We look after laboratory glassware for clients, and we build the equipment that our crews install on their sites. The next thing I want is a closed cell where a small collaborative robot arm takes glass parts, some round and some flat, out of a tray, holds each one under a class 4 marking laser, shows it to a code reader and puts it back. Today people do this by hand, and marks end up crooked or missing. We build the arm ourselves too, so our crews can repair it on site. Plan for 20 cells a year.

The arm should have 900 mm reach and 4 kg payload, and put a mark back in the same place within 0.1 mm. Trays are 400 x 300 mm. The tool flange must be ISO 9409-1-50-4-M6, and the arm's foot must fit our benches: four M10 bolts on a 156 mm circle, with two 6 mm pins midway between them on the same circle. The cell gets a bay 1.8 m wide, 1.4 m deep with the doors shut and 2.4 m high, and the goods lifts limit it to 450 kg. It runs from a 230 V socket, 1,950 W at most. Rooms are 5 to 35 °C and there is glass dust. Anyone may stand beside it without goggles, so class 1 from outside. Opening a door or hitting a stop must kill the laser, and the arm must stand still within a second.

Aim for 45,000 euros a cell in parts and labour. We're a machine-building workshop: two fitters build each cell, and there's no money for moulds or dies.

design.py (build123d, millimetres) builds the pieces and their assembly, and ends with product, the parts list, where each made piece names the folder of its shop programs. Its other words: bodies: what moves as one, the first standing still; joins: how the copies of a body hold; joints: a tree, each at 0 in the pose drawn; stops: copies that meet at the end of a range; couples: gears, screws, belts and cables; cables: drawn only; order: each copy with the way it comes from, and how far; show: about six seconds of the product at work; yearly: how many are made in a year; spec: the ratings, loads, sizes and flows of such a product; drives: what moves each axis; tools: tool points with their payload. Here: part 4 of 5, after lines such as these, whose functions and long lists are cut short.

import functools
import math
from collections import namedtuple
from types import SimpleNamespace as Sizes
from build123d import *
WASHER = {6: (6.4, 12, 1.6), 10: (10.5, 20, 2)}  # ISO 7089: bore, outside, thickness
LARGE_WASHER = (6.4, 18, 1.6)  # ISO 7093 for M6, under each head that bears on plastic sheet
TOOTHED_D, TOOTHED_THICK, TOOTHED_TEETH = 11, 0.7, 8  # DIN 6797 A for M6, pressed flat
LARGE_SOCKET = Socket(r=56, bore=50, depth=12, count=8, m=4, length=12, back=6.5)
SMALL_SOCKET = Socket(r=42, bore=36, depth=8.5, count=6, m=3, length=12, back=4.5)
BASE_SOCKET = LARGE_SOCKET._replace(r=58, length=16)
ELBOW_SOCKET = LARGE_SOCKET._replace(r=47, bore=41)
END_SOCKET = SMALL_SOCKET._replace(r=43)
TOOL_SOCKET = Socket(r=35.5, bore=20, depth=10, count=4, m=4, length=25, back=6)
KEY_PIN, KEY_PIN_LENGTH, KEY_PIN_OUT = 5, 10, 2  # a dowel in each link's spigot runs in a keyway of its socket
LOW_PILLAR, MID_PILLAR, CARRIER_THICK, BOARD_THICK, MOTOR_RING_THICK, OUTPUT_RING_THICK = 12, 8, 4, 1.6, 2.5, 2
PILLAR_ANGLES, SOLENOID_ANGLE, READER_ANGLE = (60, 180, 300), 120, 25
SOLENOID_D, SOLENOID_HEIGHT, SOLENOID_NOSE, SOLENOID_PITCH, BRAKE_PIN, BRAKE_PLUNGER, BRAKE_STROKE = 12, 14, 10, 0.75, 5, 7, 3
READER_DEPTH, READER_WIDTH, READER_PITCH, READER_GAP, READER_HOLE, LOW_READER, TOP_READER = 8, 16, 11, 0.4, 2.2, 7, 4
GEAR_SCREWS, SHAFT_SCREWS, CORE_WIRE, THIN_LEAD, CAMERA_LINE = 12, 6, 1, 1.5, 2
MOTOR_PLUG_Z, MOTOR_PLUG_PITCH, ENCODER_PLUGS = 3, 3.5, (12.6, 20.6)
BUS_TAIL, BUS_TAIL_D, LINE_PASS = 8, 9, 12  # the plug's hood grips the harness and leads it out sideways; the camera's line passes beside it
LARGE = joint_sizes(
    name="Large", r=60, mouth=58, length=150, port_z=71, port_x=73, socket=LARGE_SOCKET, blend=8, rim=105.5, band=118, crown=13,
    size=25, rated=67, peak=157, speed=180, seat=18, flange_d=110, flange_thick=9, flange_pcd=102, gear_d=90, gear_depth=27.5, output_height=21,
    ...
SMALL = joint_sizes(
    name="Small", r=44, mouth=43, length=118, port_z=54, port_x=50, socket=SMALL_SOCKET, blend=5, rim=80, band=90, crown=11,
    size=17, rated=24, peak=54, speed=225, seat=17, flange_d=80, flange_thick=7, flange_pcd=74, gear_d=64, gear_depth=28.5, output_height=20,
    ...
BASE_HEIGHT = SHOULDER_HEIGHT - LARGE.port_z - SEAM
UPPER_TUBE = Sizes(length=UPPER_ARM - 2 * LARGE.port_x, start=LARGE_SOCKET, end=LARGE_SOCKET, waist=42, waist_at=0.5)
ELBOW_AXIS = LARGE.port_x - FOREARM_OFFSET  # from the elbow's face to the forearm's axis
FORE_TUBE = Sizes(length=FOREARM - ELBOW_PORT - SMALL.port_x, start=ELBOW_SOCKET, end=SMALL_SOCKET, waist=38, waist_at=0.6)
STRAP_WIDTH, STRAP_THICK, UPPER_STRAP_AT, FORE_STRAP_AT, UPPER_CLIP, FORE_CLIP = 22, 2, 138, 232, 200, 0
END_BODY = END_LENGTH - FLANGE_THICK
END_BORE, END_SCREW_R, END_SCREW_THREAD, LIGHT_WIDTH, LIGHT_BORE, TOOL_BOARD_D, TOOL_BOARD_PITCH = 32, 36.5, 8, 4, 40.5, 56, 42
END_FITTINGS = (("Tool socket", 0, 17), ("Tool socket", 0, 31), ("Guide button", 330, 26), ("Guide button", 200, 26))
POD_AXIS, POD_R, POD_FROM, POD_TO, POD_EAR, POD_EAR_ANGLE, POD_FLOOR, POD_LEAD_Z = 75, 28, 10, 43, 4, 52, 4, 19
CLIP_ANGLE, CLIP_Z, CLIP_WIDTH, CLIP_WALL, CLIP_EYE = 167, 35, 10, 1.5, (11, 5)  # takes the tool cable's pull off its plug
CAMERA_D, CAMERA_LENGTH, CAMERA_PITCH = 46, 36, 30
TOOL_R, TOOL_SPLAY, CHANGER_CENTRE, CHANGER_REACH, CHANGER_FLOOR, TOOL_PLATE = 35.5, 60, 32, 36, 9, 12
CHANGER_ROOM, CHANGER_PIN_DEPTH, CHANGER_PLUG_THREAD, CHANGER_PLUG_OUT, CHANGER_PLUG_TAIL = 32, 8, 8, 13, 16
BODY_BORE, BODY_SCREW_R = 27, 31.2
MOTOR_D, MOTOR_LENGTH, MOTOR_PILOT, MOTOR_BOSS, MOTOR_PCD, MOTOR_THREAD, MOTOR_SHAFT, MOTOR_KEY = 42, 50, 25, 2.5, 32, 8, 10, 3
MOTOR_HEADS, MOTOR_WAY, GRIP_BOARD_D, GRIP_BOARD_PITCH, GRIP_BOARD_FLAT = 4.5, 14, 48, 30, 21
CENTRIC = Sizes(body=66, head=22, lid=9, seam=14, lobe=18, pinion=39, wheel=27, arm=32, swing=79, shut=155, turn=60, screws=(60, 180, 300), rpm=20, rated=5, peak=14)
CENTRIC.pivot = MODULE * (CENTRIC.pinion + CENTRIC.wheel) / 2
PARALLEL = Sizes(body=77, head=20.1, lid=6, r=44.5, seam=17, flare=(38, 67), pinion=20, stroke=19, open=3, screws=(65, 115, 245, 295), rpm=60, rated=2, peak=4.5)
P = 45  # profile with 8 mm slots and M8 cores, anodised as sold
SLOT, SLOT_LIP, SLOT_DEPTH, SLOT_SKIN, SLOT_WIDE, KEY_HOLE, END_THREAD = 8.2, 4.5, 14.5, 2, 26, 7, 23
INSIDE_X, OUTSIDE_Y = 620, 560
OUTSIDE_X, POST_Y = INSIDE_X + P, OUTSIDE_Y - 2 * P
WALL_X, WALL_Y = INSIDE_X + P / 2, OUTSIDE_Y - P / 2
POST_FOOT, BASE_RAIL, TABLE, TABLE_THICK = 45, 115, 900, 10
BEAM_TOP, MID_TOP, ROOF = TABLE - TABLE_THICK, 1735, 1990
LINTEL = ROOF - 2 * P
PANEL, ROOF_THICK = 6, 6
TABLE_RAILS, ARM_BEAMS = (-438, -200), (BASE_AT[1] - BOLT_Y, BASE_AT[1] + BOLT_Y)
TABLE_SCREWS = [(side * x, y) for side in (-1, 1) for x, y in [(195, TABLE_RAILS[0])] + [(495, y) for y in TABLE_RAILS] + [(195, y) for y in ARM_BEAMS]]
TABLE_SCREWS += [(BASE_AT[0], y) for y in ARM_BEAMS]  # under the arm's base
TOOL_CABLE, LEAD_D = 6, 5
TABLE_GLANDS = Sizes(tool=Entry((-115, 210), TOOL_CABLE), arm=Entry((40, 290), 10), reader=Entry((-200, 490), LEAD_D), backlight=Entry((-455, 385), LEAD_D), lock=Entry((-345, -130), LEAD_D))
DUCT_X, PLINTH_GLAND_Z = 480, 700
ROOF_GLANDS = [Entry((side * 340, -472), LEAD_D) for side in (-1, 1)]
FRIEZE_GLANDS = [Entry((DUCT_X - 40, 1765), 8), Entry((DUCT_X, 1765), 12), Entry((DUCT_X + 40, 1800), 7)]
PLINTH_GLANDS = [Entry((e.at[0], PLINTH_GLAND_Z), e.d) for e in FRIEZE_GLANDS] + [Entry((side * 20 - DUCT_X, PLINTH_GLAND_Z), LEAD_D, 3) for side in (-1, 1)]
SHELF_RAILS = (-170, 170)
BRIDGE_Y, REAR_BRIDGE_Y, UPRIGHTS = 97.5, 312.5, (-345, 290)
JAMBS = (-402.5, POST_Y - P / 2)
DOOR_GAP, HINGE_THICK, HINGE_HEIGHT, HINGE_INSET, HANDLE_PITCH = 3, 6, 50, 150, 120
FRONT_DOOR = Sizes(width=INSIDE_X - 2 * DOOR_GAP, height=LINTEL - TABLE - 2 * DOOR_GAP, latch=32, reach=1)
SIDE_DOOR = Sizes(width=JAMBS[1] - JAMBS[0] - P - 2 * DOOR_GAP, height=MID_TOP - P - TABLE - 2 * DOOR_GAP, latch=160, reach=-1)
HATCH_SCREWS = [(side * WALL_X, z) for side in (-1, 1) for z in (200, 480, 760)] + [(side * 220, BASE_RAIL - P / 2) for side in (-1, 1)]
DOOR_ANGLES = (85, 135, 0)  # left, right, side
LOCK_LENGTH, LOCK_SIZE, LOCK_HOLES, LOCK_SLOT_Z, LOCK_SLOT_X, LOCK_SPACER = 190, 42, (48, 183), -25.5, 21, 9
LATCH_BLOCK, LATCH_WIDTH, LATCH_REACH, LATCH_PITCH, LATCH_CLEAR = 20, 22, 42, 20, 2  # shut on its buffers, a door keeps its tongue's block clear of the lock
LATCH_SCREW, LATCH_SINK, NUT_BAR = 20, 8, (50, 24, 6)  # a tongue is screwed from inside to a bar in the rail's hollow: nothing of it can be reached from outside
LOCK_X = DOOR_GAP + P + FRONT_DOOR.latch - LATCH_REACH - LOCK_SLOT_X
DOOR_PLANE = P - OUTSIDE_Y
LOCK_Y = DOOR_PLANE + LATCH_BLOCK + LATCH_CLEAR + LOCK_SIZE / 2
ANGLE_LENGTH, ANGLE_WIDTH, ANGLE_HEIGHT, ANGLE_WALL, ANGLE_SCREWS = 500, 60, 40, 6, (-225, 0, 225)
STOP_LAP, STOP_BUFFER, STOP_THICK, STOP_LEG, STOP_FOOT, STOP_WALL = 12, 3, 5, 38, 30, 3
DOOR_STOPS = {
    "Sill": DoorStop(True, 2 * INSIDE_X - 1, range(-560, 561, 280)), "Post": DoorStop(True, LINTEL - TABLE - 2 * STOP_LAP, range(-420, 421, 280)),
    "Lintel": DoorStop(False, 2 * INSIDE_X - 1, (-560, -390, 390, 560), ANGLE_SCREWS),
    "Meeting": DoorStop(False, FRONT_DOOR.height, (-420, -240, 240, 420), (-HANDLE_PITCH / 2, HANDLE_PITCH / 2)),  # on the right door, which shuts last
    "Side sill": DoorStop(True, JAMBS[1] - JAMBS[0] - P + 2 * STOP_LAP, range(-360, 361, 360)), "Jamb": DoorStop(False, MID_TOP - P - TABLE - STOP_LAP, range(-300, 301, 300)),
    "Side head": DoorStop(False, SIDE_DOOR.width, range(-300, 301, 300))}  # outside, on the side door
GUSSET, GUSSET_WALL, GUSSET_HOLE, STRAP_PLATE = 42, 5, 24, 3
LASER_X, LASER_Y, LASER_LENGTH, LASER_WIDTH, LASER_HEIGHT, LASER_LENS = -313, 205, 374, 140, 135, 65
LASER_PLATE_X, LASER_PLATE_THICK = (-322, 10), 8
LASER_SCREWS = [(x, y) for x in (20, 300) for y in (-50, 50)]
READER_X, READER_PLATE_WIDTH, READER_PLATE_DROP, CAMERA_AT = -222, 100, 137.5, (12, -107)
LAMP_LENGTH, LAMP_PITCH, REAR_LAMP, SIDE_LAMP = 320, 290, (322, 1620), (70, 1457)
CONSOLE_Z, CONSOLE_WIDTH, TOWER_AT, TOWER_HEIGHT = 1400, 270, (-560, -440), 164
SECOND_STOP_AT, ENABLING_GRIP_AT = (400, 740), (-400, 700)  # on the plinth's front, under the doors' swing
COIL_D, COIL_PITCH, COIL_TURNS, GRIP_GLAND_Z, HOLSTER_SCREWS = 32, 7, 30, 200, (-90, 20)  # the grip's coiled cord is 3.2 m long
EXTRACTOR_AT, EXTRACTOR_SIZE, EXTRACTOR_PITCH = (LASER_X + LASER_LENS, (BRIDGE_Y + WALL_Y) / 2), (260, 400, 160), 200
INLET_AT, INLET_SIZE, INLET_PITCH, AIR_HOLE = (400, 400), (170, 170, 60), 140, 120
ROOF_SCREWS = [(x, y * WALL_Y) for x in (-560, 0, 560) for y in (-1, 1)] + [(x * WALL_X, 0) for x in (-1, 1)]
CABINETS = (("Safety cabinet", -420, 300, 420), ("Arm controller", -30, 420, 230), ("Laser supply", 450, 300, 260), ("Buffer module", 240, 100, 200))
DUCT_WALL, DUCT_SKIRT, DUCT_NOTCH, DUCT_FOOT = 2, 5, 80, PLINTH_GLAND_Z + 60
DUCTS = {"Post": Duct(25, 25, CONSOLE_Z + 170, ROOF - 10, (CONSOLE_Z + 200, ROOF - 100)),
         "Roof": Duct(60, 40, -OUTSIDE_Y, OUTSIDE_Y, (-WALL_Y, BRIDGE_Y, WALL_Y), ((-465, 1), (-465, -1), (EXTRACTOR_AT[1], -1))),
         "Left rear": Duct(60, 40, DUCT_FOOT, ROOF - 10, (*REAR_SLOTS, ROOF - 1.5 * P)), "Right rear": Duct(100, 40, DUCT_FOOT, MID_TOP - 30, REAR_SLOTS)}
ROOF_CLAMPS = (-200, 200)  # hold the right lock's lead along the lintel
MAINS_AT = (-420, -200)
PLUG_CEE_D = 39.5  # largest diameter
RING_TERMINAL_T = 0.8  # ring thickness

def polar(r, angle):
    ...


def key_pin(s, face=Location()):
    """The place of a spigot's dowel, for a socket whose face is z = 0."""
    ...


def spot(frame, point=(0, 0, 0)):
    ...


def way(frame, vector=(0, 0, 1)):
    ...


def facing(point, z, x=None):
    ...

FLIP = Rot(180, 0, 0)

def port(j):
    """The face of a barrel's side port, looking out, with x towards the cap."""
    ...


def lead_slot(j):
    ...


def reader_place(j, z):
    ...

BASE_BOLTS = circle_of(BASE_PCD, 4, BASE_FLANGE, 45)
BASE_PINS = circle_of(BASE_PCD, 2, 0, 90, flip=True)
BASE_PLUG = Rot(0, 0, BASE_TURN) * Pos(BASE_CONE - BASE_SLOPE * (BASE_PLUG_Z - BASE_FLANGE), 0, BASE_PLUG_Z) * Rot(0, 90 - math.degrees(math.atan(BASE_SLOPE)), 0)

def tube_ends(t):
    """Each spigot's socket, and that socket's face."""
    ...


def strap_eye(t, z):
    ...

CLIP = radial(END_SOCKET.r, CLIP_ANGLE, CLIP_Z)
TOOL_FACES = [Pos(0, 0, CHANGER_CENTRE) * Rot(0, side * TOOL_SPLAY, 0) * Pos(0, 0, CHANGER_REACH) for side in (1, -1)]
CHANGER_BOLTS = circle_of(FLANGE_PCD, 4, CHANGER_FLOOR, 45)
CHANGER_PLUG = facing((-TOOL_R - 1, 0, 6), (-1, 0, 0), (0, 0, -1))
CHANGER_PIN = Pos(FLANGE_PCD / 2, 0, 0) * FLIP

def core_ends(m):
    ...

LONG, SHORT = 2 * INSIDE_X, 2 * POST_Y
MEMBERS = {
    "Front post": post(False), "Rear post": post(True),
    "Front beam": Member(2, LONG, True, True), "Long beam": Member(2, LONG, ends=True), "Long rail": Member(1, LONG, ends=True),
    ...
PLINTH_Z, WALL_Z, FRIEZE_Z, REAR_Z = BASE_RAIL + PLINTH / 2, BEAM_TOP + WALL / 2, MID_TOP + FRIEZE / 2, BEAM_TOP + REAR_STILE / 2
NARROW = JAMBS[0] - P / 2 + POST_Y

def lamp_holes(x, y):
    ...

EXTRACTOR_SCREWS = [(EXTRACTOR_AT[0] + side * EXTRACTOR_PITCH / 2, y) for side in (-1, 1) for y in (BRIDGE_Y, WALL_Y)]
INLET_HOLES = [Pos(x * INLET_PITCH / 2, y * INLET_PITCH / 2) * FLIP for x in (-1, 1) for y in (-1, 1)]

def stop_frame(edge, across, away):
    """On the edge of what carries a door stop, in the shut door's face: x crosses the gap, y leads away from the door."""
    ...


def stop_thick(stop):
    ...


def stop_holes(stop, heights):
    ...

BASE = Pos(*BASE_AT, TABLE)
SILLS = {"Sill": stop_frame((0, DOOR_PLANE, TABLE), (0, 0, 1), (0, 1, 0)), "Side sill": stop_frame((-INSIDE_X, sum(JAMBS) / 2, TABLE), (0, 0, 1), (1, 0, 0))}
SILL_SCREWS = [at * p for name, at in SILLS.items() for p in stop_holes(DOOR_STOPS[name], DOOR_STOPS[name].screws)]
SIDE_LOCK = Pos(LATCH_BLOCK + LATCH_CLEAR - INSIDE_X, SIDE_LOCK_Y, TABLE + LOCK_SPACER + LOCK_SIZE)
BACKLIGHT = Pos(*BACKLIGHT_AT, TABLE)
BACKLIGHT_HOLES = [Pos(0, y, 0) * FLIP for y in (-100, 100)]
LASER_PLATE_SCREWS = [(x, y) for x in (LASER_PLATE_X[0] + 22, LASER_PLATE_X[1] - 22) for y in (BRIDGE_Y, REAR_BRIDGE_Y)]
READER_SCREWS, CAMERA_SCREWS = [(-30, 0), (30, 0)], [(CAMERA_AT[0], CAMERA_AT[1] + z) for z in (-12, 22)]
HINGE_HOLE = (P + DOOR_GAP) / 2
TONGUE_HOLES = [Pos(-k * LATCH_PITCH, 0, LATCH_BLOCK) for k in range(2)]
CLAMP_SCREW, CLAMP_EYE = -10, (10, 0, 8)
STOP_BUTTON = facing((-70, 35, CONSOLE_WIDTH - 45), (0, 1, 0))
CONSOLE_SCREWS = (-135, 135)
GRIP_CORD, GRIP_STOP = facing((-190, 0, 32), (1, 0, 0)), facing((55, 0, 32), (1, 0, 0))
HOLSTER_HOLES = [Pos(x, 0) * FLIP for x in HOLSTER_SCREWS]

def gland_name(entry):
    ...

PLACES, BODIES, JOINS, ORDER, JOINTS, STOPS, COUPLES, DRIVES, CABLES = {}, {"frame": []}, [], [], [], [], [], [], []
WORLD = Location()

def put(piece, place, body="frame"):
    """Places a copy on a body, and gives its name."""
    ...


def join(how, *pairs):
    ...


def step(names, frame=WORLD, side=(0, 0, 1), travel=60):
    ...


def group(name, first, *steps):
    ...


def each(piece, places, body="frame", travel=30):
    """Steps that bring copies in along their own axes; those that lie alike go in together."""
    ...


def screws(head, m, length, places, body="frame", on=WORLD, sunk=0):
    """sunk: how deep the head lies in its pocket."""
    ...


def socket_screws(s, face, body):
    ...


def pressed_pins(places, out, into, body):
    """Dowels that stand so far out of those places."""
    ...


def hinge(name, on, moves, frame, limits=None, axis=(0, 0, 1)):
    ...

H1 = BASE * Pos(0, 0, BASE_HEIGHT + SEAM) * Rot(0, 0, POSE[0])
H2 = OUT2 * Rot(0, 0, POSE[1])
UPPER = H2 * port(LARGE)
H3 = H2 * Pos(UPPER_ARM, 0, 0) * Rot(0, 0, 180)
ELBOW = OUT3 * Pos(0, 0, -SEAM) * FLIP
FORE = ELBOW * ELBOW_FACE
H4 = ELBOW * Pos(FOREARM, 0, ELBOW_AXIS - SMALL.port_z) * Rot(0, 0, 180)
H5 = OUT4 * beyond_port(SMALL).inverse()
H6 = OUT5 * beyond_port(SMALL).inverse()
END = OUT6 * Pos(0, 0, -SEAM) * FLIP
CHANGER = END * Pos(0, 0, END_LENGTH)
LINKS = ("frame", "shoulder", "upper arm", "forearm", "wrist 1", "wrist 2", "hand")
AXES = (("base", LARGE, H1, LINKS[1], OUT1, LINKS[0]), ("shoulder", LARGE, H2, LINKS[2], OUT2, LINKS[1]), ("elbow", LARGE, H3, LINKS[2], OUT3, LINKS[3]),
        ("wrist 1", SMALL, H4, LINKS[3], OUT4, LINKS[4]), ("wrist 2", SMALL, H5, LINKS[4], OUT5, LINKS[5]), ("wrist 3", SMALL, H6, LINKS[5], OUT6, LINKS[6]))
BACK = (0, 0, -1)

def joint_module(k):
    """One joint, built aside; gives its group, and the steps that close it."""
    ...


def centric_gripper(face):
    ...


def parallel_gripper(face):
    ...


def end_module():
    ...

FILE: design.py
def arm():
    """The arm above its base, link by link; the harness is threaded before the caps go on."""
    modules, closings = zip(*[joint_module(k) for k in range(6)])
    upper, fore = put("Upper arm", UPPER, LINKS[2]), put("Forearm", FORE, LINKS[3])
    straps = [put("Upper arm strap", UPPER_STRAP, LINKS[2]), put("Forearm strap", FORE_STRAP, LINKS[3])]
    join("tie", (straps[0], upper), (straps[1], fore))  # closed by hook and loop
    upper, fore = (group(name.lower(), name, *pressed_pins([at * key_pin(s, face) for s, face in tube_ends(t)], KEY_PIN_OUT, name, link))
                   for name, t, at, link in ((upper, UPPER_TUBE, UPPER, LINKS[2]), (fore, FORE_TUBE, FORE, LINKS[3])))
    block, dowel = put("Dual changer", CHANGER, "hand"), put("Diamond pin 6x14", CHANGER * CHANGER_PIN * Pos(0, 0, -CHANGER_PIN_DEPTH), "hand")
    join("press", (dowel, block))  # with its lands square to the line from the pilot
    changer = group("changer", block, step(dowel, CHANGER, BACK), *each("Changer plug", [CHANGER * CHANGER_PLUG], "hand"))
    tools = [CHANGER * face for face in TOOL_FACES]
    end, centric, parallel = end_module(), centric_gripper(tools[0]), parallel_gripper(tools[1])
    return group(
        "arm", modules[0], step(modules[1], H2), *socket_screws(LARGE_SOCKET, H1 * port(LARGE), LINKS[1]),
        step(upper, UPPER), *socket_screws(LARGE_SOCKET, UPPER, LINKS[2]), step(modules[2], UPPER), *socket_screws(LARGE_SOCKET, H3 * port(LARGE), LINKS[2]),
        step(put("Elbow", ELBOW, LINKS[3]), ELBOW), *socket_screws(LARGE_SOCKET, ELBOW * FLIP, LINKS[3]), step(fore, FORE), *socket_screws(ELBOW_SOCKET, FORE, LINKS[3]),
        step(modules[3], FORE), *socket_screws(SMALL_SOCKET, H4 * port(SMALL), LINKS[3]), step(modules[4], H4, BACK), *socket_screws(SMALL_SOCKET, H5 * port(SMALL), LINKS[4]),
        step(modules[5], H5, BACK), *socket_screws(SMALL_SOCKET, H6 * port(SMALL), LINKS[5]), step(end, END), *socket_screws(END_SOCKET, END * FLIP, "hand"),
        *[s for closing in closings for s in closing], step(changer, END), *screws("Cap", 6, 16, CHANGER_BOLTS, "hand", CHANGER),
        step(centric, tools[0]), *socket_screws(TOOL_SOCKET, tools[0] * FLIP, "hand"), step(parallel, tools[1]), *socket_screws(TOOL_SOCKET, tools[1] * FLIP, "hand"),
        {"put": straps, "in_place": "wound"})


UPPER_STRAP = UPPER * Pos(0, 0, UPPER_STRAP_AT) * Rot(0, 0, UPPER_CLIP)
FORE_STRAP = FORE * Pos(0, 0, FORE_STRAP_AT) * Rot(0, 0, FORE_CLIP)


# ---- the cabin
class Rail:
    """A placed profile, which gathers the slot nuts that are slid into it."""

    def __init__(self, piece, start, along, x, body="frame", on=WORLD):
        self.member, self.place, self.body, self.nuts = MEMBERS[piece], on * facing(start, along, x), body, []
        self.name = put(piece, self.place, body)

    def fix(self, at, out, thick, head="Button", on=WORLD, sunk=0, washer=False):
        """A screw through a part of that thickness into a nut in the slot at that point of the face."""
        seat = facing(spot(on, at), way(on, out), way(self.place))
        self.nuts.append(put("Slot nut M6", seat * Pos(0, 0, -SLOT_LIP), self.body))
        steps = each("Large washer M6", [seat * Pos(0, 0, thick)] * washer, self.body, sunk + 10)
        thick += LARGE_WASHER[2] * washer
        return steps + screws(head, 6, 16 if thick < 7 else 20 if thick < 11 else 25, [seat * Pos(0, 0, thick)], self.body, sunk=sunk)

    def ready(self):
        """With its nuts and central screws, as it goes into the frame."""
        steps = [step(self.nuts, self.place, travel=self.member.length + 20)] if self.nuts else []
        steps += screws("Button", 8, 25, [p * Pos(0, 0, SLOT_LIP) for p in core_ends(self.member)], self.body, self.place)
        return group(self.name.lower(), self.name, *steps) if steps else self.name


X, Y, Z = (1, 0, 0), (0, 1, 0), (0, 0, 1)
LEFT, FRONT = (-1, 0, 0), (0, -1, 0)
SIDES = (-1, 1)


def along_x(piece, y, top):
    return Rail(piece, (-INSIDE_X, y, top - P * MEMBERS[piece].cells / 2), X, FRONT)


def along_y(piece, x, top):
    return Rail(piece, (x, -POST_Y, top - P * MEMBERS[piece].cells / 2), Y, X)


def panel(piece, centre, x, body="frame", on=WORLD, up=Z):
    return put(piece, on * facing(centre, Vector(x).cross(Vector(up)), x) * Pos(0, 0, -PANEL / 2), body)


def glazed(opening, centre, x, body="frame", on=WORLD, up=Z, fittings=()):
    """A panel with its gasket, as it goes into the slots. Gives the group and the panel."""
    sheet = panel(f"{opening} panel", centre, x, body, on, up)
    gasket = put(f"{opening} gasket", PLACES[f"{opening} panel"][-1], body)
    join("clamp", (gasket, sheet))
    return group(sheet.lower(), sheet, {"put": [gasket], "in_place": "wound"}, *fittings), sheet


def fit_stop(name, at, rail=None, body="frame"):
    """A door stop with its buffer, screwed to that rail's slot. Gives the steps and the buffer."""
    stop, bar, rubber = DOOR_STOPS[name], put(f"{name} stop", at, body), put(f"{name} buffer", at, body)
    join("glue", (rubber, bar))
    steps = [step(group(bar.lower(), bar, step(rubber, at, FRONT)), at, Y, 40)]
    for hole in stop_holes(stop, stop.screws if rail else ()):
        steps += rail.fix((0, 0, -stop_thick(stop)), Z, stop_thick(stop), on=at * hole, sunk=STOP_LAP + STOP_FOOT)
    return steps, rubber


def lowered(names, z):
    """Slid down the posts' slots from above."""
    return step(names, travel=ROOF - z + 120)


def door(name, kind, sizes, frame, jamb, angle, upright, lock_rail, buffer, lap=None):
    """frame: on the hinge line in the outer face, x along the shut door, y inwards. upright: 1 if its z is up. lap: the stop that it carries itself."""
    axis = frame * Pos(0, -HINGE_THICK, 0)
    d = axis * Rot(0, 0, -angle) * Pos(0, HINGE_THICK, 0)
    x0, half, up = DOOR_GAP / 2, sizes.height / 2, (0, 0, upright)
    stiles = [Rail(f"{kind} stile", (x, P / 2, -half), Z, Y, name, d) for x in (x0 + P / 2, x0 + sizes.width - P / 2)]
    low, high = (Rail(f"{kind} lock rail" if side == lock_rail else f"{kind} rail", (x0 + P, P / 2, side * upright * (half - P / 2)), X, Y, name, d) for side in SIDES)
    latch = (x0 + sizes.width - P - sizes.latch, lock_rail * upright * (half - P / 2))
    block = d * facing((latch[0], P, latch[1]), Y, (sizes.reach, 0, 0))
    tongue = put("Lock tongue", block, name)
    under = STOP_THICK * (lap == "Meeting")
    grip = d * facing((x0 + sizes.width - P / 2, -under, 0), FRONT, Z)
    (high if lock_rail > 0 else low).nuts.append(put("Nut bar", block * Pos(-LATCH_PITCH / 2, 0, -SLOT_SKIN - NUT_BAR[2]), name))
    fittings = [step(tongue, d, Y), *each(f"One-way screw M6x{LATCH_SCREW}", [block * p * Pos(0, 0, -LATCH_SINK) for p in TONGUE_HOLES], name, LATCH_SCREW + LATCH_SINK + 3)]
    if lap:
        edge, across, rail = ((x0 + sizes.width, 0, 0), X, stiles[1]) if lap == "Meeting" else ((x0 + sizes.width / 2, 0, half * upright), up, high)
        fittings += fit_stop(lap, d * stop_frame(edge, across, FRONT), rail, name)[0]
    fittings.append(step(put("Door handle", grip, name), grip))
    hanging, pins, hand = [], [], "Left" if upright > 0 else "Right"
    for x in SIDES:
        fittings += stiles[1].fix((x * HANDLE_PITCH / 2, 0, -under), Z, 6 + under, on=grip)
    for z in (HINGE_INSET - half, half - HINGE_INSET):
        leaves = [put(f"{hand} hinge pin leaf", frame * Pos(0, 0, z)), put(f"{hand} hinge door leaf", d * Pos(0, 0, z), name)]
        fittings += [step(leaves[1], d, FRONT), *stiles[0].fix((HINGE_HOLE, 0, z), FRONT, HINGE_THICK, "Countersunk", d)]
        pins.append(leaves[0])
        hanging += jamb.fix((-HINGE_HOLE, 0, z), FRONT, HINGE_THICK, "Countersunk", frame)
    sheet, _ = glazed(kind, (x0 + sizes.width / 2, P / 2, 0), X, name, d, up)
    if not angle:
        fittings.append(step(pins, d, (0, 0, -upright)))
    leaf = group(name, [s.ready() for s in stiles], step(low.ready(), d, (0, 0, -upright)), step(sheet, d, up, sizes.height), step(high.ready(), d, up), *fittings)
    hinge(name, "frame", name, axis, [-angle, 180 - angle], BACK)
    JOINTS[-1]["lifts_off"] = angle > 0  # the shut door too, once it is opened
    STOPS.extend([{"joint": name, "at": -angle, "between": [stiles[1].name, buffer]}, {"joint": name, "at": 180 - angle, "between": leaves}])
    if angle:  # an open door is dropped onto its pins; a shut one goes into its opening with them
        return [step(pins, frame, FRONT), *hanging, {"put": [leaf], "path": [[0, 0, HINGE_HEIGHT], way(frame, (0, -120, 0))]}]
    return [step(leaf, frame, FRONT, 120), *hanging]


def guard_lock(place):
    return [put("Guard lock", place), put("Guard lock cover", place)]


def with_nut(piece, place, thick, nut="Gland nut"):
    return [*each(piece, [place], travel=50), *each(nut, [place * Pos(0, 0, -thick) * FLIP], travel=50)]


def wall_glands(entries):
    """In a rear panel, with their domes inside."""
    return [s for e in entries for s in with_nut(gland_name(e), rear_entry(e), PANEL)]


def rear_entry(entry):
    return facing((entry.at[0], WALL_Y - PANEL / 2, entry.at[1]), FRONT, X)


def from_behind(holes):
    """Screws with washers, through a panel into those holes of what stands on it."""
    seats = [p * Pos(0, 0, PANEL) for p in holes]
    return [*each("Large washer M6", seats), *screws("Button", 6, 16, [p * Pos(0, 0, LARGE_WASHER[2]) for p in seats])]


def lamp(place):
    parts = [put("Lamp", place), put("Lamp diffuser", place)]
    return [step(parts, place), *from_behind([place * Pos(x, y) * FLIP for x, y in lamp_holes(0, 0)])]


def fit_duct(name, place, rails, under=0):
    """rails: one for each screw. under: the sheet that lies between."""
    duct = DUCTS[name]
    fixing = [s for x, rail in zip(duct.screws, rails) for s in rail.fix((x, 0, -under), Z, under + DUCT_WALL, on=place, sunk=duct.height, washer=True)]
    return [step(put(f"{name} duct", place), place), *fixing, step(put(f"{name} duct lid", place), place)]

def cabin():
    posts = {(sx, sy): Rail("Front post" if sy < 0 else "Rear post", (sx * WALL_X, sy * (OUTSIDE_Y - P), POST_FOOT), Z, (-sy, 0, 0)) for sx in SIDES for sy in SIDES}
    base_sides, table_sides, mid_sides, roof_sides = ([along_y(piece, s * WALL_X, top) for s in SIDES] for piece, top in
                                                      (("Base side rail", BASE_RAIL), ("Table side beam", BEAM_TOP), ("Side rail", MID_TOP), ("Roof side beam", ROOF)))
    base_ends, shelves = ([along_x("Long rail", y, BASE_RAIL) for y in ys] for ys in ((-WALL_Y, WALL_Y), SHELF_RAILS))
    sill, lintel = (along_x("Front beam", -WALL_Y, top) for top in (BEAM_TOP, ROOF))
    rear_low, rear_mid, rear_top = (along_x("Long beam", WALL_Y, top) for top in (BEAM_TOP, MID_TOP, ROOF))
    beams = {y: along_x("Long rail" if y in TABLE_RAILS else "Arm beam", y, BEAM_TOP) for y in TABLE_RAILS + ARM_BEAMS}
    jambs = [Rail("Door jamb", (-WALL_X, y, BEAM_TOP), Z, X) for y in JAMBS]
    stiles = [Rail("Rear stile", (s * (INSIDE_X - P / 2), WALL_Y, BEAM_TOP), Z, X) for s in SIDES]
    beam, rail, rear_rail = along_x("Bridge beam", BRIDGE_Y, ROOF), along_x("Bridge rail", BRIDGE_Y, MID_TOP), along_x("Rear bridge rail", REAR_BRIDGE_Y, MID_TOP)
    uprights = [Rail("Bridge upright", (x, BRIDGE_Y, MID_TOP), Z, X) for x in UPRIGHTS]

    # Controllers in the plinth
    controls = []
    for piece, x, *_ in CABINETS:
        controls += [step(put(piece, Pos(x, 0, BASE_RAIL))), *[s for shelf, y in zip(shelves, SHELF_RAILS) for s in shelf.fix((x, y, BASE_RAIL), Z, 3)]]

    earthing = [*each("Washer M6", [EARTH]), step([put(piece, EARTH * Pos(0, 0, WASHER[6][2])) for piece in ("Earth terminal", "Earth terminal sleeve")], EARTH),
                *each("Toothed washer", [EARTH * Pos(0, 0, WASHER[6][2] + RING_TERMINAL_T)]), *shelves[0].fix((0, 0, 0), Z, WASHER[6][2] + RING_TERMINAL_T + TOOTHED_THICK, on=EARTH)]
    pendant = group("enabling grip", put("Enabling grip", ENABLING_GRIP), *each("Stop button", [ENABLING_GRIP * GRIP_STOP], travel=50))
    hatch = [step(group("hatch", panel("Front plinth panel", (0, -OUTSIDE_Y - PANEL / 2, PLINTH_Z), X), *with_nut("Stop button", SECOND_STOP, PANEL, "Stop button nut"),
                        step(pendant, ENABLING_GRIP), *from_behind([ENABLING_GRIP * p for p in HOLSTER_HOLES]), *with_nut(f"Cable gland {LEAD_D}", GRIP_GLAND, PANEL)), side=FRONT)]
    for x, z in HATCH_SCREWS:
        hatch += (base_ends[0] if z < BASE_RAIL else posts[1 if x > 0 else -1, -1]).fix((x, -OUTSIDE_Y, z), FRONT, PANEL, washer=True)

    # Table
    table, base = put("Table plate", Pos(0, 0, BEAM_TOP)), put("Base", BASE)
    pins = [put("Dowel 6x14", BASE * Pos(p.position) * Pos(0, 0, -7)) for p in BASE_PINS]
    glands = [put(gland_name(e), Pos(*e.at, BEAM_TOP) * FLIP) for e in vars(TABLE_GLANDS).values()]
    join("press", *[(name, table) for name in pins])
    side_lock = guard_lock(SIDE_LOCK)
    (front_sill, front_buffer), (side_sill, side_buffer) = (fit_stop(name, at) for name, at in SILLS.items())
    top = group("table", table, step(pins), step(glands, side=BACK), *front_sill, *side_sill, *screws("Button", 6, 12, SILL_SCREWS),
                step([put("Backlight", BACKLIGHT), put("Backlight face", BACKLIGHT)]),
                *screws("Button", 6, 20, [p * Pos(0, 0, TABLE_THICK) for p in BACKLIGHT_HOLES], on=BACKLIGHT),
                *each("Lock spacer", [SIDE_LOCK * Pos(x, 0, -LOCK_SIZE - LOCK_SPACER) for x in LOCK_HOLES]), step(side_lock),
                *screws("Cap", 5, 60, [Pos(x, 0, 0) for x in LOCK_HOLES], on=SIDE_LOCK))
    table_screws = [s for x, y in TABLE_SCREWS for s in beams[y].fix((x, y, BEAM_TOP), Z, TABLE_THICK, "Countersunk")]
    foot = group("base", base, *each("Base socket", [BASE * BASE_PLUG]))
    robot = [step(foot), *each("Washer M10", [BASE * p for p in BASE_BOLTS], travel=60), *screws("Cap", 10, 25, BASE_BOLTS, on=BASE * Pos(0, 0, WASHER[10][2])),
             step(arm()), *socket_screws(BASE_SOCKET, BASE * Pos(0, 0, BASE_HEIGHT), "frame")]

    # Jambs and rear stiles are strapped to their rails outside
    straps = []
    for upright, at, out, lower, upper, high in [(j, (-OUTSIDE_X, y), LEFT, table_sides[0], mid_sides[0], MID_TOP - P) for j, y in zip(jambs, JAMBS)] + [
            (stile, (s * (INSIDE_X - P / 2), OUTSIDE_Y), Y, rear_low, rear_mid, MID_TOP - 2 * P) for stile, s in zip(stiles, SIDES)]:
        for z, under, over in ((BEAM_TOP, lower, upright), (high, upright, upper)):
            straps += [step(put("Joining plate", facing((*at, z), out, Vector(Z).cross(Vector(out)))), side=out),
                       *under.fix((*at, z - P / 2), out, STRAP_PLATE), *over.fix((*at, z + P / 2), out, STRAP_PLATE)]

    # Laser bridge, with the reader and the sensors
    laser = Pos(LASER_X, LASER_Y, MID_TOP + LASER_PLATE_THICK)
    marker = group("laser", put("Laser plate", Pos(LASER_X, LASER_Y, MID_TOP)), step(put("Laser", laser)),
                   *screws("Button", 6, 16, [Pos(x, y, -LASER_PLATE_THICK) * FLIP for x, y in LASER_SCREWS], on=laser))
    laser_screws = [s for x, y in LASER_PLATE_SCREWS for s in (rail if y == BRIDGE_Y else rear_rail).fix((x, y, MID_TOP), Z, LASER_PLATE_THICK)]
    reader = group("reader", put("Reader plate", READER), step(put("Code reader", READER * Pos(*CAMERA_AT, STRAP_PLATE)), READER),
                   *screws("Button", 6, 16, [Pos(x, y) * FLIP for x, y in CAMERA_SCREWS], on=READER))
    hung = [step(reader, side=Y, travel=20), *[s for x, _ in READER_SCREWS for s in rail.fix((x, 0, STRAP_PLATE), BACK, STRAP_PLATE, on=READER)]]
    for piece, x in SENSORS:
        hung += [step(put(piece, Pos(x, BRIDGE_Y, MID_TOP - P) * FLIP), side=BACK), *rail.fix((x, BRIDGE_Y, MID_TOP - P), BACK, 5)]
    hung += [step(put("Sensor hub", HUB), HUB), *rail.fix((0, 0, 0), Z, 5, on=HUB)]
    gussets, late_nuts = [], []
    for s, upright, x in zip(SIDES, uprights, UPRIGHTS):
        at = facing((x + s * P / 2, BRIDGE_Y, LINTEL), (0, s, 0), (s, 0, 0))
        hung += [step(put("Gusset", at), at, (1, 1, 0), 130), *beam.fix((GUSSET_HOLE, 0, 0), Y, GUSSET_WALL, on=at, sunk=60), *upright.fix((0, GUSSET_HOLE, 0), X, GUSSET_WALL, on=at, sunk=60)]
        late_nuts.append(step(beam.nuts.pop(), side=(s, 0, 0), travel=INSIDE_X))  # it follows the upright into the beam's slot
    for s, wall, top_wall in zip(SIDES, mid_sides, roof_sides):
        for cross, side, y, z, ahead in ((rail, wall, BRIDGE_Y, MID_TOP - P / 2, s), (rear_rail, wall, REAR_BRIDGE_Y, MID_TOP - P / 2, 1),
                                         (beam, top_wall, BRIDGE_Y, ROOF - P / 2, -1), (beam, top_wall, BRIDGE_Y, LINTEL + P / 2, -1)):
            at = facing((s * INSIDE_X, y + ahead * P / 2, z), (0, 0, -s * ahead), (-s, 0, 0))
            gussets += [step(put("Gusset", at), at, (1, 1, 0), 130), *cross.fix((GUSSET_HOLE, 0, 0), Y, GUSSET_WALL, on=at, sunk=100), *side.fix((0, GUSSET_HOLE, 0), X, GUSSET_WALL, on=at, sunk=100)]

    # Door stops, and the locks under the lintel
    middle, line = (TABLE + LINTEL) / 2, INSIDE_X - DOOR_GAP / 2
    stops = fit_stop("Lintel", stop_frame((0, DOOR_PLANE, LINTEL), BACK, Y), lintel)[0]
    for s, jamb, y in zip(SIDES, jambs, JAMBS):
        stops += fit_stop("Post", stop_frame((s * INSIDE_X, DOOR_PLANE, middle), (-s, 0, 0), Y), posts[s, -1])[0]
        stops += fit_stop("Jamb", stop_frame((-INSIDE_X, y - s * P / 2, (TABLE + STOP_LAP + MID_TOP - P) / 2), (0, -s, 0), X), jamb)[0]
    angle_at = Pos(0, DOOR_PLANE + STOP_THICK, LINTEL)
    locks = [guard_lock(place) for place in TOP_LOCKS]
    lock_bar = group("locks", put("Lock angle", angle_at), *[step(pair, side=BACK) for pair in locks],
                     *screws("Cap", 5, 50, [place * Pos(x, 0, -LOCK_SIZE) * FLIP for place in TOP_LOCKS for x in LOCK_HOLES]))
    locking = [step(lock_bar, side=Y), *[s for x in ANGLE_SCREWS for s in lintel.fix((x, -STOP_THICK, P / 2), Y, STOP_THICK + ANGLE_WALL, on=angle_at)]]

    # Doors
    doors = door("left door", "Front door", FRONT_DOOR, Pos(-line, -OUTSIDE_Y, middle), posts[-1, -1], DOOR_ANGLES[0], 1, 1, front_buffer)
    doors += door("right door", "Front door", FRONT_DOOR, Pos(line, -OUTSIDE_Y, middle) * Rot(0, 180, 0), posts[1, -1], DOOR_ANGLES[1], -1, 1, front_buffer, "Meeting")
    doors += door("side door", "Side door", SIDE_DOOR, facing((-OUTSIDE_X, JAMBS[1] - P / 2 - DOOR_GAP / 2, (TABLE + MID_TOP - P) / 2), Z, FRONT), jambs[1], DOOR_ANGLES[2], 1, -1, side_buffer, "Side head")

    # Lamps, duct, console and roof
    fittings = lamp(REAR_LAMP_AT) + lamp(SIDE_LAMP_AT) + [step(put("Cable duct", DUCT), DUCT), *posts[-1, 1].fix((0, 0, 0), Z, 5, on=DUCT, sunk=60)]
    console, stop = put("Operator console", CONSOLE), put("Stop button", CONSOLE * STOP_BUTTON)
    fittings += [step(console, CONSOLE), step(stop, CONSOLE * STOP_BUTTON), *[s for x in CONSOLE_SCREWS for s in posts[-1, -1].fix((x, 0, 0), Z, 5, on=CONSOLE)]]
    lid, hood = put("Roof panel", Pos(0, 0, ROOF)), Pos(*INLET_AT, ROOF + ROOF_THICK)
    roof = [step(group("roof", lid, *with_nut("Signal tower", Pos(*TOWER_AT, ROOF + ROOF_THICK), ROOF_THICK), step(put("Air inlet", hood)), *from_behind([hood * p for p in INLET_HOLES]),
                       *[s for e in ROOF_GLANDS for s in with_nut(gland_name(e), Pos(*e.at, ROOF) * FLIP, ROOF_THICK)]))]
    inlet, _ = glazed("Rear plinth", (0, WALL_Y, PLINTH_Z), X, fittings=with_nut("Mains gland", MAINS, PANEL) + wall_glands(PLINTH_GLANDS))
    rear_frieze, _ = glazed("Rear frieze", (0, WALL_Y, FRIEZE_Z), X, fittings=wall_glands(FRIEZE_GLANDS))
    for x, y in ROOF_SCREWS:
        roof += ((rear_top if y > 0 else lintel) if y else roof_sides[x > 0]).fix((x, y, ROOF), Z, ROOF_THICK, washer=True)
    for at in CLAMPS:
        roof += [step(put("Cable clamp", at)), *lintel.fix((CLAMP_SCREW, 0, -ROOF_THICK), Z, ROOF_THICK + 5, on=at, sunk=10)]
    roof += fit_duct("Roof", facing((-DUCT_X, 0, ROOF + ROOF_THICK), Z, Y), (lintel, beam, rear_top), ROOF_THICK)
    roof += fit_duct("Post", facing((-OUTSIDE_X, CONSOLE_Y, 0), LEFT, Z), [posts[-1, -1]] * 2)
    for name, x in (("Left rear", -DUCT_X), ("Right rear", DUCT_X)):
        roof += fit_duct(name, facing((x, OUTSIDE_Y, 0), Y, Z), (rear_low, rear_mid, rear_top))
    roof.append(step(put("Extractor", Pos(*EXTRACTOR_AT, ROOF + ROOF_THICK))))
    for x, y in EXTRACTOR_SCREWS:
        roof += (beam if y == BRIDGE_Y else rear_top).fix((x, y, ROOF), Z, ROOF_THICK + 3)

    ready = lambda rails: [r.ready() for r in rails]
    shelf = group("shelf", ready(base_sides), step(ready(shelves), side=Y, travel=SHORT), *controls, *earthing)
    bed = group("bed", ready(table_sides), step(ready(beams.values()), side=Y, travel=SHORT))
    bridge = group("bridge", ready([beam, rail]), *[step(u.ready(), side=side, travel=INSIDE_X) for u, side in zip(uprights, (LEFT, X))], *late_nuts, *hung)
    corners = ready(posts.values())
    feet = [group(f"foot {k + 1}", put("Levelling foot", at), step(put("Lock nut M10", at * Pos(0, 0, POST_FOOT) * FLIP)))
            for k, at in enumerate(Pos(sx * WALL_X, sy * WALL_Y, 0) for sx, sy in posts)]
    ORDER.extend([
        {"put": corners}, step(feet, side=BACK), lowered([shelf, *ready(base_ends)], 0),
        lowered([inlet, *[glazed("Side plinth", (s * WALL_X, 0, PLINTH_Z), Y)[0] for s in SIDES]], 0),
        lowered([bed, *ready([sill, rear_low])], BEAM_TOP), lowered(top, TABLE), *table_screws, *robot, lowered(ready(jambs + stiles), BEAM_TOP),
        lowered([glazed(*wall)[0] for wall in (("Right wall", (WALL_X, 0, WALL_Z), Y), ("Narrow wall", (-WALL_X, NARROW / 2 - POST_Y, WALL_Z), Y), ("Rear wall", (0, WALL_Y, REAR_Z), X))], BEAM_TOP),
        lowered(ready([*mid_sides, rear_mid]), MID_TOP), *straps,
        lowered([*[glazed("Side frieze", (s * WALL_X, 0, FRIEZE_Z), Y)[0] for s in SIDES], rear_frieze], MID_TOP),
        lowered(ready([*roof_sides, lintel, rear_top]), LINTEL), lowered([bridge, rear_rail.ready()], 1500), *gussets, {"put": [marker], "path": [[0, 0, 32], [0, 110, 0], [0, 0, 300]]}, *laser_screws,
        *stops, *locking, *fittings, *roof, *doors, *hatch, step([put("Mains plug", PLUG), put("Mains plug contacts", PLUG)])])


READER = facing((READER_X, BRIDGE_Y + P / 2 + STRAP_PLATE, MID_TOP - P / 2), FRONT, X)
SENSORS = (("Flat sensor", -65), ("Part sensor", 292), ("Flat sensor", 434), ("Terminal box", 497))
HUB = facing((INSIDE_X - 34, BRIDGE_Y - P / 2, MID_TOP - P / 2), FRONT, X)
DUCT = facing((-INSIDE_X, POST_Y + P / 2, 1830), X, Z)
TOP_LOCKS = [Pos(s * LOCK_X, LOCK_Y, LINTEL) * Rot(0, 0, 90 - 90 * s) for s in SIDES]
REAR_LAMP_AT = facing((REAR_LAMP[0], WALL_Y - PANEL / 2, REAR_LAMP[1]), FRONT, X)
SIDE_LAMP_AT = facing((WALL_X - PANEL / 2, *SIDE_LAMP), LEFT, Y)
CONSOLE_Y = -POST_Y - P / 2
CONSOLE = facing((-OUTSIDE_X, CONSOLE_Y, CONSOLE_Z), LEFT, Z)
ENABLING_GRIP, GRIP_GLAND = (facing((ENABLING_GRIP_AT[0], -OUTSIDE_Y - PANEL, z), FRONT, Z) for z in (ENABLING_GRIP_AT[1], GRIP_GLAND_Z))
SECOND_STOP = facing((SECOND_STOP_AT[0], -OUTSIDE_Y - PANEL, SECOND_STOP_AT[1]), FRONT)
CLAMPS = [facing((x, -WALL_Y - CLAMP_SCREW, ROOF + ROOF_THICK), Z, Y) for x in ROOF_CLAMPS]
MAINS = facing((MAINS_AT[0], WALL_Y + PANEL / 2, PLINTH_Z + MAINS_AT[1]), Y)
PLUG = facing((MAINS_AT[0] - 300, OUTSIDE_Y + 130, PLUG_CEE_D / 2), X, Y)
EARTH = facing((CABINETS[0][1], SHELF_RAILS[0] - P / 2, BASE_RAIL - P / 2), FRONT, X)  # the anodising is scraped off under its washer
cabin()


# ---------------------------------------------------------------- cables
# Supply rails
#   230 V 9 A   mains plug and cord, through the gland to the safety cabinet's isolator and 10 A fuse; an earth wire bonds the frame at its own screw
#   230 V       from the isolator to the arm controller and the laser supply; no stop and no door cuts it, so programs, encoders, camera and grippers stay alive
#   48 V 27 A   from the arm controller to the base socket, then from drive board to drive board through the hollow joints, on upright XT60 plugs (30 A) as far as the elbow
#               and on doubled Micro-Fit contacts (14 A) in the wrist; the controller holds the sum of the joints to 1300 W
#   buffer      capacitors on that rail and on the safety relay's 24 V: 1.5 kJ and 100 J keep drives, brake coils, controller and relay alive for 1.1 s at the full 1300 W
#   48 V 0.3 A  two safe-torque-off lines, from that rail through the safety relay's two channels; they run with the CAN pair, which ends in 120 ohms at controller and tool board
#   24 V 2 A    from the arm controller through the outer tool cable to the changer's plug and both gripper boards, which work in turn
#   24 V 8 A    from the safety cabinet to locks, reader, lights, sensors, console, signal tower and extractor
#   30 V 10 A   from the laser supply, through two contactors of the safety cabinet, to the laser, beside its control cable
# In each joint, from its own drive board
#   motor       three-phase bridge, with a shunt amplifier and a comparator trip for each phase; 11.5 A all day and 20 A at the peak in the large joints, 5.5 A and 9 A in the small;
#               its gate drivers are fed only while both safe-torque-off lines are live; its three leads drop through the port
#   brake       low-side switch with a diode, 48 V 2 W, fed from the second safe-torque-off line; two leads from the solenoid's side; without power the pin falls in
#   encoders    5 V supply, clock and data at 3.3 V, both absolute: the motor's gives the rotor's angle at power-up, the output's counts its turns without a battery;
#               their leads pass the flat to sockets on top of the board
# In the hand
#   tool board  48 V in from J6; inputs for the two guide buttons, 5 V for the camera, LEDs for the light ring
#   camera      its lead has five pins, the 24 V sockets' four; its data pair goes from the tool board to the base socket, beside the harness
#   grippers    an H bridge that limits at 2 A, a brake switch and an encoder input on each gripper board; a ribbon from the motor's side passes the board's flat;
#               the RS-485 pair comes by the outer tool cable, and has a TVS array at each board's socket
# Safety: three stop buttons (console, plinth, grip), three guard locks and the enabling switch reach the safety relay on two channels.
#   stop        the laser is cut at once; the drives brake to a standstill within their peak torque in 0.8 s, and after 1 s the relay drops both safe-torque-off lines (stop category 1)
#   mains lost  the buffer's mains-fail contact lies in the stop chain and starts the same stop, on the buffer's charge; so the pins fall on ratchets at rest
#   teaching    with a door open the laser stays cut; the console's key and the held enabling grip let the arm move at 250 mm/s, by the grip's keys or led by its guide buttons
# A harness is a loose bundle of single wires, with the CAN pair twisted, that turns in the cable tubes; it is drawn as one round cable
def stations(runs):
    """A run is a body, a frame, and points in that frame."""
    return [(body, Vector(spot(frame, p))) for body, frame, *points in runs for p in points]


def add_cable(d, through, finish="black rubber"):
    tidy = lambda v: [round(c, 3) + 0.0 for c in v]
    CABLES.append({"d": d, "finish": finish, "through": [[body, tidy(at), tidy(heading.normalized())] for body, at, heading in through]})


def cable(d, *runs, bend=3.05, finish="black rubber"):
    """Laid straight from corner to corner, with bends of so many diameters' radius."""
    (first, start), *corners, (last, end) = points = stations(runs)
    through = [(first, start, points[1][1] - start)]
    for k, ((_, before), (body, at), (_, after)) in enumerate(zip(points, corners, points[2:])):
        come, go = at - before, after - at
        room = min(come.length * (0.98 if k == 0 else 0.49), go.length * (0.98 if k == len(corners) - 1 else 0.49))
        back = min(bend * d * math.tan(math.radians(come.get_angle(go)) / 2), room)
        through += [(body, at - come.normalized() * back, come), (body, at + go.normalized() * back, go)] if back > 0.1 else [(body, at, go)]
    add_cable(d, through + [(last, end, end - points[-2][1])], finish)


def free_loop(d, *runs):
    """Hangs in one smooth curve through its points."""
    points = stations(runs)
    headings = [(b - a).normalized() / (b - a).length for (_, a), (_, b) in zip(points, points[1:])]
    add_cable(d, [(body, at, a + b) for (body, at), a, b in zip(points, headings[:1] + headings, headings + headings[-1:])])


def plugs(j):
    """The drive board's sockets"""
    coil_x, coil_y = polar(j.pin_r, SOLENOID_ANGLE)
    return Sizes(bus_in=(j.plug_in, 0), bus_out=(j.plug_out, 0), motor=j.motor_plug, brake=(coil_x + SOLENOID_D + 1, coil_y), encoders=[(j.carrier_flat - 2.5, y) for y in ENCODER_PLUGS])


def harness_leg(k, through_port):
    """From a joint's board out of its barrel: down past the carrier and through the port, or through the cable tube."""
    _, j, h, link, out, next_link = AXES[k]
    z, side = j.board_top + j.plug_z, plugs(j)
    if through_port:
        return [(link, h, (*side.bus_out, z), (j.drop, 0, z), (j.drop, 0, j.port_z))]
    return [(link, h, (*side.bus_in, z), (0, 0, z)), (next_link, out, (0, 0, j.wall_at / 2))]


def backwards(runs):
    return [(body, frame, *points[::-1]) for body, frame, *points in runs[::-1]]


def beside_harness(k):
    """The camera's line through a joint: up the cable tube, winding round the harness, over the board and down to the port."""
    _, j, h, link, out, next_link = AXES[k]
    off, z, (x, y, _) = (j.harness + CAMERA_LINE) / 2 + 0.3, j.board_top + j.line_z, way(h.inverse() * out, FRONT)
    twist = (math.degrees(math.atan2(y, x)) + 90) % 360 - 180
    coil = [(link if t > 0.5 else next_link, h, (*polar(off, 90 + twist * (1 - t)), t * j.carrier_at)) for t in (0, 0.25, 0.5, 0.75, 1)]
    past = [(10, LINE_PASS, z), (j.drop - 12, LINE_PASS, z)] if j is LARGE else []
    return coil + [(link, h, (0, off, z), *past, (j.drop, off, z), (j.drop, off, j.port_z))]


def wire_joint(k):
    _, j, h, link, *_ = AXES[k]
    at, z, middle = plugs(j), j.board_top + MOTOR_PLUG_Z, lead_slot(j).position.Z
    for phase, colour in zip((-1, 0, 1), ("red", "white", "black")):  # bundled in a triangle
        y, lift = j.lead_y + 0.52 * phase * j.motor_lead, j.motor_lead * (-0.8 if phase else 0.1)
        winding = math.sqrt((j.stator_d / 2 - j.stator_rim) ** 2 - y ** 2)
        plug, drop = (at.motor[0], at.motor[1] + phase * MOTOR_PLUG_PITCH, z), j.motor_drop - 0.9 * j.motor_lead * (phase == 0)
        cable(j.motor_lead, (link, h, plug, (drop, y, z), (drop, y, middle + lift), (winding, y, middle + lift)), finish=f"{colour} rubber")
    (coil, _), (mouth, y), z = polar(j.pin_r, SOLENOID_ANGLE), at.brake, j.board_top + 2.2
    for side, colour in zip(SIDES, ("red", "black")):
        cable(CORE_WIRE, (link, h, (coil + SOLENOID_D / 2, y + 0.6 * side, z), (mouth, y + 0.6 * side, z)), finish=f"{colour} rubber")
    climb, z = j.carrier_flat + 2.5, j.board_top + 1.5
    for (mouth, y), low in zip(at.encoders, (j.carrier_at - LOW_READER + 2, j.carrier_top + 2)):
        cable(THIN_LEAD, (link, h, spot(reader_place(j, low), (READER_DEPTH / 2, 0, 0)), (climb, y, low), (climb, y, z), (mouth, y, z)), finish="grey rubber")


TOOL_BOARD_FACE = END_BODY - 2 - 5 - BOARD_THICK
TOOL_PLUGS, CAMERA_PLUG, MOTOR_PLUG = (polar(17, 0), polar(23, 0), polar(23, 330), polar(23, 200)), (0.5, 12), (GRIP_BOARD_FLAT - 3, 0)

def wire_arm():
    for k in range(6):
        wire_joint(k)
    cable(LARGE.harness, ("frame", BASE * BASE_PLUG, (0, 0, -10), (0, 0, -30)), ("frame", BASE, (0, 0, 20)), *backwards(harness_leg(0, False)))
    cable(LARGE.harness, *harness_leg(0, True), *backwards(harness_leg(1, False)))
    cable(LARGE.harness, *harness_leg(1, True), *backwards(harness_leg(2, True)))
    cable(SMALL.harness, *harness_leg(2, False), ("forearm", ELBOW, (0, 0, ELBOW_AXIS)), *backwards(harness_leg(3, True)))
    for k in (3, 4):
        cable(SMALL.harness, *harness_leg(k, False), *backwards(harness_leg(k + 1, True)))
    cable(SMALL.harness, *harness_leg(5, False), ("hand", END, (0, 0, TOOL_BOARD_FACE)))
    # The camera's line is coupled under each cap; it is drawn in one length
    cable(CAMERA_LINE, ("frame", BASE * BASE_PLUG, (0, 4.3, -10), (0, 4.3, -30)), ("frame", BASE, (0, 6, 20)), *beside_harness(0), *beside_harness(1),
          ("upper arm", UPPER, (10, 0, UPPER_TUBE.length / 2)), *backwards(beside_harness(2)), ("forearm", ELBOW, (0, 4, ELBOW_AXIS)), ("forearm", FORE, (10, 0, FORE_TUBE.length / 2)),
          *[run for k in (3, 4, 5) for run in backwards(beside_harness(k))], ("hand", END, (4, 2, 20), (4, 0, TOOL_BOARD_FACE)), finish="blue rubber")
    for plug, (piece, angle, z) in zip(TOOL_PLUGS, END_FITTINGS):
        for d, y in [(CORE_WIRE, -0.55), (CORE_WIRE, 0.55)] if piece == "Guide button" else [(THIN_LEAD, 0)]:
            r = math.hypot(*plug)
            cable(d, ("hand", END * Rot(0, 0, angle), (END_BORE + 1, y, z), (r, y, z), (r, y, TOOL_BOARD_FACE)), finish="grey rubber")
    cable(2.5, ("hand", END, (0, POD_AXIS - CAMERA_D / 2, POD_LEAD_Z), (*CAMERA_PLUG, POD_LEAD_Z), (*CAMERA_PLUG, TOOL_BOARD_FACE)), finish="grey rubber")
    for side, face, g in zip((1, -1), TOOL_FACES, (CENTRIC, PARALLEL)):
        back = TOOL_PLATE + g.body - MOTOR_LENGTH
        cable(2.5, ("hand", CHANGER, (CHANGER_PLUG_THREAD - TOOL_R - 1, side * 1.4, 6), (0, side * 1.4, 6), (0, side * 1.4, CHANGER_CENTRE)), ("hand", CHANGER * face, (0, side * 1.4, back - 5 - BOARD_THICK)))
        passing, socket = BODY_BORE - 2, back - 5 - BOARD_THICK - 2.2
        cable(CORE_WIRE, ("hand", CHANGER * face * Rot(0, 0, CENTRIC.turn * (g is CENTRIC)), (MOTOR_D / 2 - 1, 0, back + 6), (passing, 0, back + 6), (passing, 0, socket), (*MOTOR_PLUG, socket)), finish="orange rubber")
    # The outer tool cable is fast in the table's gland, in both straps' eyes and in the clip before its plug, so that it hangs in three bights of fixed length.
    # Each bight covers the whole range of any one joint that it spans
    eye = lambda t, z: [(strap_eye(t, z), 0, k * STRAP_WIDTH / 3) for k in (-2, -1, 1, 2)]
    gx, gy = TABLE_GLANDS.tool.at
    cable(TOOL_CABLE, ("frame", WORLD, (gx, 60, CABINET_TOPS[1]), (gx, 60, 500), (gx, gy, 650), (gx, gy, TABLE - 40)), bend=7)
    free_loop(TOOL_CABLE, ("frame", WORLD, *[(gx, gy, TABLE + z) for z in (-40, 0, 15)], (-114, 228, 955), (-110, 310, 985), (-100, 430, 1005), (-70, 475, 1045), (-35, 410, 1095)),
              ("upper arm", WORLD, (-8, 300, 1128), (17, 254, 1158)), ("upper arm", UPPER_STRAP, *eye(UPPER_TUBE, UPPER_STRAP_AT)),
              ("upper arm", WORLD, (-15, 325, 1230), (-65, 375, 1215), (-140, 425, 1222), (-198, 435, 1268)), ("forearm", WORLD, (-195, 375, 1335), (-148, 280, 1392), (-98, 190, 1430)),
              ("forearm", FORE_STRAP, *eye(FORE_TUBE, FORE_STRAP_AT)), ("forearm", WORLD, (-48, 85, 1487), (-40, 118, 1523)),
              ("wrist 1", WORLD, (-10, 195, 1548), (40, 245, 1585), (95, 250, 1603)), ("wrist 2", WORLD, (155, 200, 1604), (200, 110, 1590)),
              ("hand", END * CLIP, (50, CLIP_EYE[0], 15), *[(x, *CLIP_EYE) for x in (CLIP_WIDTH, CLIP_WIDTH / 2, -CLIP_WIDTH / 2)]), ("hand", CHANGER * CHANGER_PLUG, (CHANGER_PLUG_TAIL, 0, CHANGER_PLUG_OUT)))


CABINET_TOPS = [BASE_RAIL + height for *_, height in CABINETS]
BEHIND, ABOVE = OUTSIDE_Y + 28, ROOF + ROOF_THICK + 10  # where leads lie in the ducts
